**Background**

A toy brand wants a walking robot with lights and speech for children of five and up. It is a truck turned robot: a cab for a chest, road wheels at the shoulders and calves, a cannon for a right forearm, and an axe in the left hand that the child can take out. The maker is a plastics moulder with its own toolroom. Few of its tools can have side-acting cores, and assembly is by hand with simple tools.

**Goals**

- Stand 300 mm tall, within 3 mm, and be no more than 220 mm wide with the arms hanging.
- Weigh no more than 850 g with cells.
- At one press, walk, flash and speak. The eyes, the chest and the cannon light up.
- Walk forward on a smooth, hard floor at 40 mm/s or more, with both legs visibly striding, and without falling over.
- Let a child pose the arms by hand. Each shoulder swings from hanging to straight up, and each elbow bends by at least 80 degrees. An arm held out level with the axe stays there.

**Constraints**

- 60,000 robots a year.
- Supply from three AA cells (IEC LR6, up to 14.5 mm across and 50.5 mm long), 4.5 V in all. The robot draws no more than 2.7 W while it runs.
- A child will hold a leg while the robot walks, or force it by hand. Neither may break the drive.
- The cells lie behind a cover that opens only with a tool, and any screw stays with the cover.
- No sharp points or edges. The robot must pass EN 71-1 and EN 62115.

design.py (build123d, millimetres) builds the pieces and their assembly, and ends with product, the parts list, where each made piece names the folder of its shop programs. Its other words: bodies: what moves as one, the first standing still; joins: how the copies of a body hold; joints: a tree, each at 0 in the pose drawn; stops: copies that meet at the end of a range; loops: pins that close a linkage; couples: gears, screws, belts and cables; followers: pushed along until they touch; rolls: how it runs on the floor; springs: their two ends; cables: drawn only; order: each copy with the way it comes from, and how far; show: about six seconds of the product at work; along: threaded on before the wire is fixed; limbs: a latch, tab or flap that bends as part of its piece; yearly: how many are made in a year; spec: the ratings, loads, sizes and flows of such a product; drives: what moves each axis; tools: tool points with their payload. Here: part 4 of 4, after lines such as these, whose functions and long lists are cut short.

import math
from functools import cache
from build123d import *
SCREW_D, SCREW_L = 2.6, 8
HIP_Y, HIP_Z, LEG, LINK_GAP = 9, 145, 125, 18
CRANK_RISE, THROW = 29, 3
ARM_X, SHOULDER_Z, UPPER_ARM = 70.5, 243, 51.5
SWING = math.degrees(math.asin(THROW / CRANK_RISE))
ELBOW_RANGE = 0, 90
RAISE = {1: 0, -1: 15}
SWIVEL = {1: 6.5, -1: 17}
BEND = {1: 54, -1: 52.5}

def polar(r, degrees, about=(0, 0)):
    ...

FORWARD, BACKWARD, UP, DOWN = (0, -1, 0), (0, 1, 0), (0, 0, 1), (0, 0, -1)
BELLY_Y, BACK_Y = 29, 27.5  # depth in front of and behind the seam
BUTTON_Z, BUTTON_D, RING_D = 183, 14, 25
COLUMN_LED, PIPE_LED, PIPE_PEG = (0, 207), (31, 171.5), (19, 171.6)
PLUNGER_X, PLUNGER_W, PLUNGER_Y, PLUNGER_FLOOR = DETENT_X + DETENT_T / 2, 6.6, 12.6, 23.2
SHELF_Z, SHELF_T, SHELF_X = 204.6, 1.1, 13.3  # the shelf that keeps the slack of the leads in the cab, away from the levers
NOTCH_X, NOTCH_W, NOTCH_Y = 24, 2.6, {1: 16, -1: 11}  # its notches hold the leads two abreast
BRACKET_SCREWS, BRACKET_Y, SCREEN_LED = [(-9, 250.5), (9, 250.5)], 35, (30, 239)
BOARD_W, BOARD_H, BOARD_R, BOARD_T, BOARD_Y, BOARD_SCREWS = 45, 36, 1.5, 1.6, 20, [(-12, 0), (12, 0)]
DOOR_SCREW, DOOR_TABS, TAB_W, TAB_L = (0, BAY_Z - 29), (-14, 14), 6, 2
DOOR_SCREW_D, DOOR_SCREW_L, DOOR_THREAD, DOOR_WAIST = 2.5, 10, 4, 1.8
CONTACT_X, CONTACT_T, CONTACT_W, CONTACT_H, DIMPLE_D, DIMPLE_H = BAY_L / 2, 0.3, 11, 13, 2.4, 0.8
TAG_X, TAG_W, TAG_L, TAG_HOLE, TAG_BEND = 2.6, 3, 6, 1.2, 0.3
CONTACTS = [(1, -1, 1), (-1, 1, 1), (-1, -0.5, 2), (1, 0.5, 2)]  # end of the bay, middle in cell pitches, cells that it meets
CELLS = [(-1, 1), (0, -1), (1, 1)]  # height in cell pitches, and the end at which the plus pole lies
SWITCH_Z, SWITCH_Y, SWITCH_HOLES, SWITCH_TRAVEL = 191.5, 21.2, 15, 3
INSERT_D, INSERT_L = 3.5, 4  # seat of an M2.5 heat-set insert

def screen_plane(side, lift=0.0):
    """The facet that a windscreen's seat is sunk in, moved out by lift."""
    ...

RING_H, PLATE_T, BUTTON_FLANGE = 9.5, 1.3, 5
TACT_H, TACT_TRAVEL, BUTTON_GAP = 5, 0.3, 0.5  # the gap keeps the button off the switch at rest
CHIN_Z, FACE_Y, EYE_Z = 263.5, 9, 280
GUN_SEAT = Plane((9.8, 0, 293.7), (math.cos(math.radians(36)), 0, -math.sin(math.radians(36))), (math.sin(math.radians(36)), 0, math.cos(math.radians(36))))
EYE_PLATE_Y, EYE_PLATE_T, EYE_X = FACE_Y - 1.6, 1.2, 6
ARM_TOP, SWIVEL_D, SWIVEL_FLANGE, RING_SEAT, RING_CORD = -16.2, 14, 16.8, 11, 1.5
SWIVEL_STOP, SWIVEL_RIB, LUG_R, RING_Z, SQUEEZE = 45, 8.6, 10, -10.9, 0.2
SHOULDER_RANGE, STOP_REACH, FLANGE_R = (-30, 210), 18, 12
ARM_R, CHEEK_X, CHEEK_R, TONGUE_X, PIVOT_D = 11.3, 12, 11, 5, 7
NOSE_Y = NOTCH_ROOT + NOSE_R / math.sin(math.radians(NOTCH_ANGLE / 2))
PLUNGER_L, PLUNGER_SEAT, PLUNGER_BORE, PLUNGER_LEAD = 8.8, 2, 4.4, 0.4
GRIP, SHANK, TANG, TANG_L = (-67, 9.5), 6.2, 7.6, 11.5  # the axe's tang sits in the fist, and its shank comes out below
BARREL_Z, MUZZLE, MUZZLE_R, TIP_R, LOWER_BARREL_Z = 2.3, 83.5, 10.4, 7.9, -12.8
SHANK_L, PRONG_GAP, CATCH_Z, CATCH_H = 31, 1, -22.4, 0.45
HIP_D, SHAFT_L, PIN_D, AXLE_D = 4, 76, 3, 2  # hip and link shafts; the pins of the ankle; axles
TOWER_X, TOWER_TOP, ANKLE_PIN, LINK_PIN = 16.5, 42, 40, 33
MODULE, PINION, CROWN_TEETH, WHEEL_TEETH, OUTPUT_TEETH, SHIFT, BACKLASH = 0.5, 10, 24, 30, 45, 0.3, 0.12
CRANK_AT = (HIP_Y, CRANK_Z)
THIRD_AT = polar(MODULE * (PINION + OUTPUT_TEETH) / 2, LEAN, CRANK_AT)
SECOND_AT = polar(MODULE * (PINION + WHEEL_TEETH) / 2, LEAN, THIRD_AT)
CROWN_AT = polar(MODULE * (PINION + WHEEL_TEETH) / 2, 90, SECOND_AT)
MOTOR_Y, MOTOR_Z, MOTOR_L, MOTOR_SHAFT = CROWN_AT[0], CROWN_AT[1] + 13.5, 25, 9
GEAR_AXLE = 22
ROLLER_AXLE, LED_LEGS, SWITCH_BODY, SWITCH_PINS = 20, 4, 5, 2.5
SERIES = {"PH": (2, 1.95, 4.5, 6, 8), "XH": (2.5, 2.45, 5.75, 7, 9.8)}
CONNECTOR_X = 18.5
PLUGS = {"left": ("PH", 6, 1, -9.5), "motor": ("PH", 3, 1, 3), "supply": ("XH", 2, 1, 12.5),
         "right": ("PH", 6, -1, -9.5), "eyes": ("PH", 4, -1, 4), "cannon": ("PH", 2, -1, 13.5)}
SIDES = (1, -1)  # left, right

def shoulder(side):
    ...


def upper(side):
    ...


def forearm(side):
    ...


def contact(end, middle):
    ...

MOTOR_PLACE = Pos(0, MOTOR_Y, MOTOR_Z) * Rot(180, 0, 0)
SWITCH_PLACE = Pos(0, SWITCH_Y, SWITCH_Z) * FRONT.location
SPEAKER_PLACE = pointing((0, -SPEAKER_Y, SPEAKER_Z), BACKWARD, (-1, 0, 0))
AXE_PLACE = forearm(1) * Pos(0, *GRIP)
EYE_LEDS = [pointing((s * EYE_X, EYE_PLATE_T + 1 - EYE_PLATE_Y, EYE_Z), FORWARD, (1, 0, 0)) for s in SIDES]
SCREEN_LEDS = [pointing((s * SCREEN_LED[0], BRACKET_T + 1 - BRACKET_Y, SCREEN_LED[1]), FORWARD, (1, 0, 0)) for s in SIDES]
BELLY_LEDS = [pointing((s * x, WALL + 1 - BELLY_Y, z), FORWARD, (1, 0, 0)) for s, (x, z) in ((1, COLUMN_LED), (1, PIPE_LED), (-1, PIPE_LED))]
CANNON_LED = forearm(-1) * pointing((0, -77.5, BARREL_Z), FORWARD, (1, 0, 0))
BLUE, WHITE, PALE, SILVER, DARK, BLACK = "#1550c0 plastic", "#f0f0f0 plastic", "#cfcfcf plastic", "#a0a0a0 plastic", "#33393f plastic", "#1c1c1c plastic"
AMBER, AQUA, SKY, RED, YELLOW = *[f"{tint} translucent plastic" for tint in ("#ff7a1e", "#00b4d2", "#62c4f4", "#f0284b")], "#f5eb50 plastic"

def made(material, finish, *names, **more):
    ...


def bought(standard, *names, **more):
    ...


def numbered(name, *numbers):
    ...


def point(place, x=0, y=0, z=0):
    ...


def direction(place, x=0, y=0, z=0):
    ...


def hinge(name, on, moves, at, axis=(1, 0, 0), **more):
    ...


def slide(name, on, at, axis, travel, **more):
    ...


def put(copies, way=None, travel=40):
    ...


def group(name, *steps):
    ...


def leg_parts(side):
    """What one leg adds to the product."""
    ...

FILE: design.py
def arm_parts(side):
    """What one arm adds to the product."""
    n, hand = (1, "left") if side > 0 else (2, "right")
    pair, shield, wheel_copy = (2 * n - 1, 2 * n), f"{hand.title()} shield-1", f"Detent wheel-{n}"
    halves, tubes = [f"Shoulder {half} half-{n}" for half in ("post", "screw")], [f"{half} upper arm-{n}" for half in ("Outer", "Inner")]
    shells = [f"{half} {'forearm' if side > 0 else 'cannon'}-1" for half in ("Outer", "Inner")]
    fittings, screws = ([], ["Forearm screw-1"]) if side > 0 else (["Cannon tip-1", "Cannon LED-1"], numbered("Cannon screw", 1, 2))
    hubs, tyres = [f"{Hand} hub guard-{n}" for Hand in ("Left", "Right")], numbered("Shoulder tyre", *pair)
    out, across, faces = direction(upper(side), side), direction(upper(side), -side), [direction(shoulder(side), y=way * side) for way in (-1, 1)]
    straight = {f"{hand} swivel": -side * SWIVEL[side]}
    raising, bending = [a - RAISE[side] for a in SHOULDER_RANGE], [a - BEND[side] for a in ELBOW_RANGE]
    turning = [a - side * SWIVEL[side] for a in (-SWIVEL_STOP, SWIVEL_STOP)]
    spring_ends = [[side * PLUNGER_X, y, SHOULDER_Z] for y in (PLUNGER_FLOOR, NOSE_Y + PLUNGER_SEAT)]
    return {
        "bodies": {f"{hand} shoulder": [*halves, *hubs, *tyres, wheel_copy, *numbered("Shoulder screw", *pair)],
                   f"{hand} upper arm": [*tubes, f"Swivel ring-{n}", f"Elbow ring-{n}", f"Arm screw-{n}", f"Elbow screw-{n}"],
                   f"{hand} forearm": [*shells, *fittings, *screws, shield, *numbered("Shield screw", *pair)],
                   f"{hand} plunger": [f"Plunger-{n}"]},
        "joins": [*[[hub, half, "glue"] for hub, half in zip(hubs, halves)], *[[wheel_copy, half, "press"] for half in halves]],
        "joints": [hinge(f"{hand} shoulder", "torso", f"{hand} shoulder", point(shoulder(side)), (-1, 0, 0), range=raising, after=straight, holds_by=[f"Plunger-{n}", wheel_copy]),
                   hinge(f"{hand} swivel", f"{hand} shoulder", f"{hand} upper arm", point(shoulder(side), z=ARM_TOP), direction(shoulder(side), z=side), range=turning,
                         after={f"{hand} shoulder": 90 - RAISE[side], f"{hand} elbow": bending[0]}, holds_by=[f"Swivel ring-{n}", halves[0]]),
                   hinge(f"{hand} elbow", f"{hand} upper arm", f"{hand} forearm", point(forearm(side)), direction(upper(side), -1), range=bending, after=straight, holds_by=[f"Elbow ring-{n}", shells[1]]),
                   slide(f"{hand} plunger", "torso", spring_ends[1], BACKWARD, [0, PLUNGER_FLOOR - NOSE_Y - PLUNGER_L])],
        "stops": [*[{"joint": f"{hand} shoulder", "at": a, "between": [half, "Torso back-1"]} for a, half in zip(raising, halves[::-side])],
                  *[{"joint": f"{hand} swivel", "at": a, "between": [tubes[0], half]} for a, half in zip(turning, halves[::side])],
                  *[{"joint": f"{hand} elbow", "at": a, "between": [shells[0], tubes[0]]} for a in bending]],
        "followers": [{"joint": f"{hand} plunger", "between": [f"Plunger-{n}", wheel_copy], "toward": -1}],
        "springs": [{"copy": f"Detent spring-{n}", "from": ["torso", spring_ends[0]], "to": [f"{hand} plunger", spring_ends[1]]}],
        "order": [group(f"{hand} arm", put(tubes[0]), put(shells[0], across), put(shield, out), put(numbered("Shield screw", *pair), across),
                        *[put(copies, across) for copies in (fittings, shells[1], screws, f"Elbow ring-{n}", tubes[1], [f"Arm screw-{n}", f"Elbow screw-{n}"]) if copies],
                        put(f"Swivel ring-{n}", direction(upper(side), z=1)), *[put(half, way) for half, way in zip(halves, faces)], put(numbered("Shoulder screw", *pair), faces[1]),
                        *[put(copy, way) for layer in (tyres, hubs) for copy, way in zip(layer, faces)], put(wheel_copy, (-side, 0, 0)))],
    }


LIMBS = [parts(side) for parts in (leg_parts, arm_parts) for side in SIDES]


def of_limbs(key):
    return [entry for limb in LIMBS for entry in limb.get(key, [])]


LEAD_BEND = 4


def wire(colour, *route):
    """An AWG 28 lead; a point that names no body lies in the torso."""
    return {"d": 0.9, "finish": f"{colour} plastic", "through": [list(p) if isinstance(p[0], str) else ["torso", list(p)] for p in route]}


def from_way(name, k, rise=50):
    """The start of a lead at way k of a plug, counted from below; it bends outward and up, in front of the hood."""
    series, ways, side, z = PLUGS[name]
    pitch, *_, height = SERIES[series]
    x, y, z = side * CONNECTOR_X, BOARD_T - BOARD_Y + height, BUTTON_Z + z + (k - (ways + 1) / 2) * pitch
    u, v = polar(1, rise)
    return [("torso", [x, y, z], BACKWARD), ("torso", [x + side * LEAD_BEND * u, y + LEAD_BEND, z + LEAD_BEND * v], (side * u, 0, v))]


def through_shelf(side, s, y, way=UP):
    return "torso", [side * (NOTCH_X + 0.5 * s), y, SHELF_Z + SHELF_T / 2], way


def service_loop(side, s, lane, eighths=8):
    """One turn of slack in the cab, with which the front shell lies 100 mm off while it is plugged in."""
    return [(side * (NOTCH_X + 0.5 * s - 0.9 * k), *polar(13 - 1.2 * lane, 45 * k, (-17, 235))) for k in range(eighths + 1)]


def to_led(place, s, body="torso"):
    """The end of a lead on one leg of an LED."""
    return body, point(place, s * 1.25, 0, -LED_LEGS), direction(place, z=1)


def lead_pairs(s):
    """One lead to each load: s is 1 for the plus lead, -1 for the return."""
    colour, k, d = "red" if s > 0 else "black", int(s < 0), 0.5 * s
    arm = [("right shoulder", point(shoulder(-1), x, d, z)) for x, z in ((36, 0), (18, 0), (6, -0.5), (0.5, -5))]
    arm += [("right upper arm", point(upper(-1), d, y, z)) for y, z in ((0, -11), (-0.5, -18), (-6.5, -25), (-6.5, -31), (-0.5, -38), (-0.5, -41.5))]
    arm += [("right forearm", point(forearm(-1), d, y, z)) for y, z in ((0, 7.3), (-8, 7), (-20, 5), (-40, BARREL_Z), (-66, BARREL_Z))]
    hands = list(zip(("left", "right"), SIDES))
    return [
        *[wire(colour, *from_way(hand, 1 + k, 0), (side * (27.5 - s), -8.2 - d, 170.5 - s), (side * (PIPE_LED[0] - 1.25 * s), -16, PIPE_LED[1]), to_led(led, -s * side)) for (hand, side), led in zip(hands, BELLY_LEDS[1:])],
        wire(colour, *from_way("left", 3 + k), (26.5 + d, -10, 184), through_shelf(1, s, -15), (20 + d, -18, 210.5 + d), (13, -20.2, 209 + s), (6, -21, 207 + s), point(BELLY_LEDS[0], 1.25 * s, 0, -LED_LEGS)),
        wire(colour, *from_way("right", 3 + k), (-26.5 - d, -10, 184), through_shelf(-1, s, -15), (-20 - d, -18.5, 214), (-12 - d, -27, 220), (2.5 * s - 3, -34, 221.5), point(SPEAKER_PLACE, -2.5 * s, -11.5, 3)),
        *[wire(colour, *from_way(hand, 5 + k), (side * (25 + d), -8.5, 187), through_shelf(side, s, -12.5), (side * (28 + d), -13, 220), (side * (SCREEN_LED[0] + 1.25 * s), -20, 236), to_led(led, s * side))
          for (hand, side), led in zip(hands, SCREEN_LEDS)],
        wire(colour, *from_way("motor", 2 - s), (23.5 + d, -7.5, 196), through_shelf(1, s, -8), *service_loop(1, s, 0), (15.5 + d, -3 + 2 * s, 244), (8, MOTOR_Y + 4.5 * s, 249),
             point(MOTOR_PLACE, 1, -4.5 * s, -MOTOR_L - 3)),
        *[wire(colour, *from_way("eyes", 1 + k + 2 * lane), (-23.5 - d, -8.5 + 1.5 * lane, 197), through_shelf(-1, s, -9.5 + 2 * lane), *service_loop(-1, s, lane), (-14.5 - d, -3 - 1.2 * lane, 246),
               (-7 - d, 2 - 1.2 * lane, 252), (-3 - d, 3.5 - 1.2 * lane, 260), (3 * side - d, 6 - lane, 270), (side * (EYE_X - 0.5) - 1.25 * s, 4.5, EYE_Z - 2), to_led(led, -s)) for lane, (side, led) in enumerate(zip(SIDES, EYE_LEDS))],
        wire(colour, *from_way("cannon", 1 + k), through_shelf(-1, s, -5), *service_loop(-1, s, 2), (-19.5 - d, -4, 241.5), (-27, d - 1, SHOULDER_Z), *arm, to_led(CANNON_LED, s, "right forearm")),
    ]


def tag(k):
    return point(contact(*CONTACTS[k][:2]), -TAG_X, 1 - TAG_L, CONTACT_T / 2)


LEFT, RIGHT = (1, 0, 0), (-1, 0, 0)
SHAFTS, AXE = ["Hip shaft-1", "Link shaft-1"], {1: "Axe peg half-1", -1: "Axe socket half-1"}
BUTTON_TRAVEL, PRONG_BEND = BUTTON_GAP + TACT_TRAVEL, 2.2
PACE = round(4 * LEG * THROW / CRANK_RISE)  # the way made in one turn of the crank
SCREEN_WAYS = [direction(screen_plane(side).location, z=1) for side in SIDES]
TRIM = ["Belly trim-1", *[f"{hand} {name}-1" for name in ("pipe", "fins", "screen frame", "cab lamp") for hand in ("Left", "Right")]]
SOCKETS = [*numbered("Connector", 1, 2), *[f"{name} connector-1" for name in ("Supply", "Motor", "Eye", "Cannon")]]
MINUS = dict(zip(numbered("Cell spring", 1, 2, 3), ("Bridge contact-1", "Bridge contact-2", "End contact-2")))

product = {
    "name": "Walking toy robot",
    "yearly": 60000,
    "pieces": {
        **made("ABS", BLUE, "Torso front", "Torso back", "Cell door", "Helmet front", "Helmet back", "Shoulder post half", "Shoulder screw half", "Outer upper arm", "Inner upper arm",
               "Left shield", "Right shield", "Left outer shin", "Left inner shin", "Right outer shin", "Right inner shin"),
        **made("ABS", WHITE, "Left screen frame", "Right screen frame", "Belly trim", "Left fins", "Right fins", "Face", "Collar", "Left hub guard", "Right hub guard", "Calf hub", "Speaker clamp", "Shoulder cap"),
        **made("ABS", "#e2e2e2 plastic", "Shin frame"),
        **made("ABS", PALE, "Outer forearm", "Inner forearm", "Outer cannon", "Inner cannon"),
        **made("ABS", SILVER, "Damper"),
        **made("ABS", DARK, "Head gun", "Left outer thigh", "Left inner thigh", "Right outer thigh", "Right inner thigh", "Foot", "Sole", "Link"),
        **made("ABS", BLACK, "Shoulder tyre", "Calf tyre", "Left gear housing", "Right gear housing"),
        **made("ABS", YELLOW, "Left cab lamp", "Right cab lamp"),
        **made("SAN", AMBER, "Eye lens", "Column", "Left pipe", "Right pipe"),
        **made("SAN", RED, "Button"),
        **made("PC", AMBER, "Cannon tip"),
        **made("PC", SKY, "Left screen", "Right screen"),
        **made("PC", AQUA, "Axe peg half", "Axe socket half"),
        **made("acetal (POM)", WHITE, "Pinion", "Crown gear", "Compound gear", "Output gear", "Clutch", "Crank", "Detent wheel", "Roller", "Pawl"),
        **made("PA6", WHITE, "Plunger"),
        **made("TPE", BLACK, "Roller tyre"),
        **made("PET", "frosted clear", "Diffuser"),
        **made("steel C45", "zinc steel", "Crankshaft"),
        **made("alloy steel 42CrMo4", "zinc steel", "Hip shaft", "Link shaft"),
        **made("cold-heading steel C10C", "zinc steel", "Link pin"),
        **made("steel DC01", "nickel", "End contact", "Bridge contact", set=True),
        **made("spring steel", "steel", "Clutch spring", "Detent spring"),
        **made("spring steel", "nickel", "Cell spring"),
        **made("FR4", "green", "Board"),
        **bought(f"TAPPING {SCREW_D}x{SCREW_L}", *[f"{name} screw" for name in ("Torso", "Clamp", "Board", "Helmet", "Housing", "Mount", "Thigh", "Shin", "Sole", "Shoulder", "Cap", "Arm", "Elbow", "Forearm", "Cannon", "Shield")]),
        **bought("TAPPING 2.2x5", "Switch screw"),
        **bought(f"captive pan head screw DIN 7964 M2.5x{DOOR_SCREW_L}, thread {DOOR_THREAD} long", "Door screw", material="steel", finish="nickel", grams=0.4,
                 threads=[{"male": True, "d": DOOR_SCREW_D, "pitch": 0.45, "from": [0, 0, DOOR_THREAD - DOOR_SCREW_L], "to": [0, 0, -DOOR_SCREW_L]}]),
        **bought(f"INSERT M2.5x{INSERT_L}", "Door insert"),
        **bought(f"ISO2338 {AXLE_D}x{GEAR_AXLE}", "Gear axle"),
        **bought(f"ISO2338 {AXLE_D}x{ROLLER_AXLE}", "Roller axle"),
        **bought(f"ISO2338 {PIN_D}x{ANKLE_PIN}", "Ankle pin"),
        **bought(f"ORING {RING_SEAT}x{RING_CORD}", "Swivel ring"),
        **bought(f"ORING {PIVOT_D}x{RING_CORD}", "Elbow ring"),
        **bought("CELL AA", "Cell", grams=23),
        **bought("LED 3", "Eye LED", "Belly LED", "Cannon LED", finish=AMBER),
        **bought("LED 3", "Screen LED", finish=SKY),
        **bought("brushed DC motor size 130 with knurled shaft, 4.5 V 0.9 W", "Motor", material="steel", finish="zinc steel", grams=16),
        **bought("brushed DC motor size 130 with knurled shaft, 4.5 V 0.9 W", "Motor shaft", material="steel", finish="steel", grams=0.8),
        **bought("ceramic disc capacitor 100 nF 50 V", "Motor capacitor", material="ceramic", finish="#d9772b paint", grams=0.2),
        **bought("speaker 27 mm, 8 ohm 0.5 W", "Speaker", material="steel", finish="zinc steel", grams=6),
        **bought("slide switch 1P2T with flange, 6 V 1 A", "Power switch", material="steel", finish="nickel", grams=1),
        **bought("slide switch 1P2T with flange, 6 V 1 A", "Power switch knob", material="PA6", finish=BLACK, grams=0.2),
        **bought("tactile switch 6 x 6 x 5, 12 V 50 mA", "Start switch", material="PA6", finish=BLACK, grams=0.2),
        **bought("tactile switch 6 x 6 x 5, 12 V 50 mA", "Start switch stem", material="PA6", finish=BLACK, grams=0.05),
        **{name: {"bought": "connector JST {} {}-way, plug and socket, 2 A".format(*PLUGS[key]), "material": "PA6", "finish": WHITE, "grams": round(0.1 * PLUGS[key][1] + 0.1, 1)} for name, key in
           (("Connector", "left"), ("Supply connector", "supply"), ("Motor connector", "motor"), ("Eye connector", "eyes"), ("Cannon connector", "cannon"))},
    },
    "bodies": {
        "torso": ["Torso front-1", "Torso back-1"],
        "crankshaft": ["Crankshaft-1", "Crank-1", "Crank-2", "Clutch-1", "Clutch spring-1", "Output gear-1"],
        "third gear": ["Compound gear-2"], "second gear": ["Compound gear-1"], "crown gear": ["Crown gear-1"], "rotor": ["Motor shaft-1", "Pinion-1"],
        "button": ["Button-1"], "start switch": ["Start switch stem-1"], "power switch": ["Power switch knob-1"],
        "axe": ["Axe peg half-1", "Axe socket half-1"],
        **{name: copies for limb in LIMBS for name, copies in limb["bodies"].items()},
    },
    "joins": [
        *[[copy, "Torso front-1", "glue"] for copy in [*TRIM, "Collar-1", "Speaker-1", *numbered("Diffuser", 1, 2), *numbered("Belly LED", 1, 2, 3)]],
        *[[copy, "Helmet front-1", "glue"] for copy in ("Face-1", "Eye lens-1", "Head gun-1")],
        *[[copy, "Speaker clamp-1", "glue"] for copy in numbered("Screen LED", 1, 2)],
        *[[copy, "Outer cannon-1", "glue"] for copy in ("Cannon LED-1", "Cannon tip-1")],
        ["Column-1", "Belly trim-1", "glue"], *[[copy, "Eye lens-1", "glue"] for copy in numbered("Eye LED", 1, 2)], ["Axe peg half-1", "Axe socket half-1", "glue"],
        *[[copy, "Board-1", "solder"] for copy in ("Start switch-1", *SOCKETS)], ["Motor capacitor-1", "Motor-1", "solder"], *[[*pair, "solder"] for pair in MINUS.items()],
        *[[copy, "Torso back-1", "stake"] for copy in ("End contact-1", *MINUS.values())],
        ["Door insert-1", "Torso back-1", "press"],
        ["Pinion-1", "Motor shaft-1", "press"], *[[copy, "Crankshaft-1", "press"] for copy in ("Clutch-1", *numbered("Crank", 1, 2))],
        *[[copy, f"{hand} gear housing-1", "press"] for copy in SHAFTS for hand in ("Left", "Right")],
        *of_limbs("joins"),
    ],
    "joints": [
        hinge("crank", "torso", "crankshaft", [0, *CRANK_AT]),
        *[hinge(name, "torso", name, [0, *at]) for name, at in (("third gear", THIRD_AT), ("second gear", SECOND_AT), ("crown gear", CROWN_AT))],
        hinge("rotor", "torso", "rotor", [0, MOTOR_Y, MOTOR_Z], UP),
        *of_limbs("joints"),
        slide("button", "torso", [0, -BELLY_Y - RING_H, BUTTON_Z], BACKWARD, [0, BUTTON_TRAVEL]),
        slide("start switch", "torso", [0, -BOARD_Y - TACT_H, BUTTON_Z], BACKWARD, [0, TACT_TRAVEL]),
        slide("power switch", "torso", point(SWITCH_PLACE), RIGHT, [0, SWITCH_TRAVEL]),
        # The beads on its prongs catch under the fist, and let go at a pull of about 10 N; once past them, only the hand holds it
        slide("axe", "left forearm", point(AXE_PLACE), direction(AXE_PLACE, z=1), [0, 35], comes_out=True, holds_by="hand", after={f"prong {k}": PRONG_BEND for k in (1, 2)}),
    ],
    "limbs": [{"name": f"prong {k}", "of": AXE[way], "box": [[min(0, way * 5), -4, -SHANK_L - 1], [max(0, way * 5), 4, -TANG_L - 0.3]], "at": point(AXE_PLACE, way * 2, 0, -TANG_L),
               "axis": direction(AXE_PLACE, y=way), "range": [0, PRONG_BEND]} for k, way in enumerate(SIDES, 1)],
    "stops": [*of_limbs("stops"), {"joint": "axe", "at": 0, "between": [AXE[1], "Outer forearm-1"]}],
    "loops": of_limbs("loops"),
    "couples": [
        {"follows": "third gear", "drive": "crank", "ratio": -OUTPUT_TEETH / PINION, "between": ["Compound gear-2", "Output gear-1"]},
        {"follows": "second gear", "drive": "third gear", "ratio": -WHEEL_TEETH / PINION, "between": ["Compound gear-1", "Compound gear-2"]},
        {"follows": "crown gear", "drive": "second gear", "ratio": -WHEEL_TEETH / PINION, "between": ["Crown gear-1", "Compound gear-1"]},
        {"follows": "rotor", "drive": "crown gear", "ratio": CROWN_TEETH / PINION, "between": ["Pinion-1", "Crown gear-1"]},
    ],
    "followers": [*of_limbs("followers"), {"joint": "start switch", "between": ["Start switch stem-1", "Button-1"], "toward": -1}],
    "springs": of_limbs("springs"),
    # 6000 rpm and 0.6 mN m at the motor, through 97.2:1 at 65%; the greased clutch slips at the peak
    "drives": [{"joint": "crank", "by": ["Motor-1", "Motor shaft-1"], "rated": 0.038, "peak": 0.075, "speed": 370}],
    "tools": [{"on": "Outer forearm-1", "at": point(AXE_PLACE), "payload_kg": 0.02}],
    "rolls": {"along": FORWARD, "wheels": [[f"roller {k}", f"Roller tyre-{k}"] for k in (1, 2, 3, 4)]},
    # One rail: three AA cells, 4.5 V, 0.6 A at most while it runs and 1.1 A as the motor starts, through the power switch to the supply plug J3, then the polarity diode D2 and the 1.1 A resettable fuse F1.
    # The power switch is the stop. Start button SW1: input of the sound and timer chip U1. Motor: Q1 with flyback diode D1, plug J4 ways 1 and 3. Speaker: U1's two PWM pins through the bridge Q3 to Q6, J2 ways 3-4.
    # LEDs: Q2, each with its resistor; J1 left pipe 1-2, column 3-4, left screen 5-6; J2 right pipe 1-2, right screen 5-6; eyes J5; cannon J6, whose plug passes the O-ring and the detent wheel.
    # J1 and J2 serve the front shell only. The back, the gearbox, the head and the right arm each have a plug of their own, on leads with a service loop above the shelf.
    "cables": [
        wire("red", tag(0), (26, 7.8, 209.6), through_shelf(1, 1, 7, DOWN), (22.5, 12, 195), (15, 15.8, 190), (8, 15.8, 190.4), point(SWITCH_PLACE, 3, 0, SWITCH_BODY + SWITCH_PINS - 1)),
        wire("red", *from_way("supply", 1), through_shelf(1, 1, -4), *service_loop(1, 1, 1, 6), (20, -5, 221), (22.5, 3.5, 214), through_shelf(1, -1, 5, DOWN), (21.5, 10, 194.5), (15, 14.3, 191.3),
             (6, 14.5, 193.2), point(SWITCH_PLACE, 0, 0.8, SWITCH_BODY + SWITCH_PINS - 1)),
        wire("black", *from_way("supply", 2), through_shelf(1, -1, -4), *service_loop(1, -1, 1), (15, -1, 245), (8, 7.5, 250), (-10, 8, 250), (-22, 7.5, 247.5), tag(1)),
        *lead_pairs(1), *lead_pairs(-1),
    ],
    "order": [
        *of_limbs("order"),
        group("motor", put(["Motor-1", "Motor shaft-1"]), put("Pinion-1", DOWN), put("Motor capacitor-1", UP)),
        group("chassis", put("Right gear housing-1"), put(numbered("Gear axle", 1, 2, 3), LEFT), put(SHAFTS, LEFT, 60), *[put(copy, LEFT) for copy in ("Crown gear-1", "Compound gear-1", "Compound gear-2")],
              put("Crank-2", RIGHT), *[put(copy, LEFT, 50) for copy in ("Crankshaft-1", "Clutch spring-1", "Output gear-1", "Clutch-1", "@motor", "Left gear housing-1")],
              put(numbered("Housing screw", 1, 2, 3), LEFT), put("Crank-1", LEFT), put("@left leg", LEFT), put("@right leg", RIGHT)),
        group("head", put("Helmet front-1"), put("Eye lens-1", BACKWARD), put(numbered("Eye LED", 1, 2), BACKWARD), put("Helmet back-1", BACKWARD), put("Helmet screw-1", BACKWARD),
              put("Face-1", FORWARD), put("Head gun-1", direction(GUN_SEAT.location, z=1))),
        group("board", put("Board-1"), put(["Start switch-1", "Start switch stem-1"], FORWARD), put(SOCKETS, BACKWARD)),
        group("front", put("Torso front-1"), *[put(f"{hand} {name}-1", way) for hand, way in zip(("Left", "Right"), SCREEN_WAYS) for name in ("screen", "screen frame")],
              *[put(copy, FORWARD) for copy in ("Button-1", "Belly trim-1", "Column-1", ["Left pipe-1", "Right pipe-1"], ["Left fins-1", "Right fins-1"])],
              *[put(copy, BACKWARD, 60) for copy in (["Left cab lamp-1", "Right cab lamp-1"], numbered("Diffuser", 1, 2), numbered("Belly LED", 1, 2, 3), "Speaker-1", "Speaker clamp-1",
                                                    numbered("Clamp screw", 1, 2), numbered("Screen LED", 1, 2), "@board", numbered("Board screw", 1, 2))]),
        *[group(f"minus {k}", put(plate), put(spring, (s, 0, 0), 10)) for k, ((spring, plate), (_, s)) in enumerate(zip(MINUS.items(), CELLS), 1)],
        # The back half is the nest: it lies open side up, and all that is loose is screwed down in it before the front is plugged in and closes it
        put("Torso back-1"), *[put(copy, BACKWARD) for copy in ("Door insert-1", "End contact-1", "@minus 1", "@minus 2", "@minus 3")],
        *[put(copy, FORWARD, 90) for copy in (["Power switch-1", "Power switch knob-1"], numbered("Switch screw", 1, 2), numbered("Detent spring", 1, 2), numbered("Plunger", 1, 2), "@chassis",
                                             numbered("Mount screw", 1, 2, 3, 4), "@left arm", "@right arm", numbered("Shoulder cap", 1, 2), numbered("Cap screw", 1, 2, 3, 4), "@head")],
        {"put": ["@front"], "path": [[0, -24, 0], [0, -20, 60], [0, -40, 20]]}, put("Collar-1", FORWARD),
        *[put(copy, BACKWARD, 60) for copy in (numbered("Torso screw", *range(1, 7)), numbered("Cell", 1, 2, 3))],
        {"put": ["Cell door-1"], "path": [[0, 0, -TAB_L - 0.3], [0, 20, 0]]}, put("Door screw-1", BACKWARD),
        group("axe", put("Axe peg half-1"), put("Axe socket half-1", direction(AXE_PLACE, -1))), put("@axe", direction(AXE_PLACE, z=1)),
    ],
    "show": [
        {"move": {"button": BUTTON_TRAVEL}, "seconds": 0.2}, {"move": {"button": 0}, "light": True, "seconds": 0.2},
        {"move": {"crank": 1080, "roll": 3 * PACE}, "seconds": 3, "steady": True},
        {"move": {"right swivel": 17, "left elbow": 25}, "seconds": 0.6},
        {"move": {"right shoulder": 75, "right elbow": -45, "left shoulder": 105}, "seconds": 1.2},
        {"move": {"left shoulder": 45, "left elbow": -30, "left swivel": 25, "right swivel": 35}, "seconds": 1},
    ],
    "spec": {"grams": 665, "size": [None, None, 300], "volts": 4.5, "watts": 2.7,
             "work": [{"drive": "crank", "by": "motor", "out": "left hip", "travel": round(2 * SWING, 1), "newtons": 75, "rated": 38}]},
}
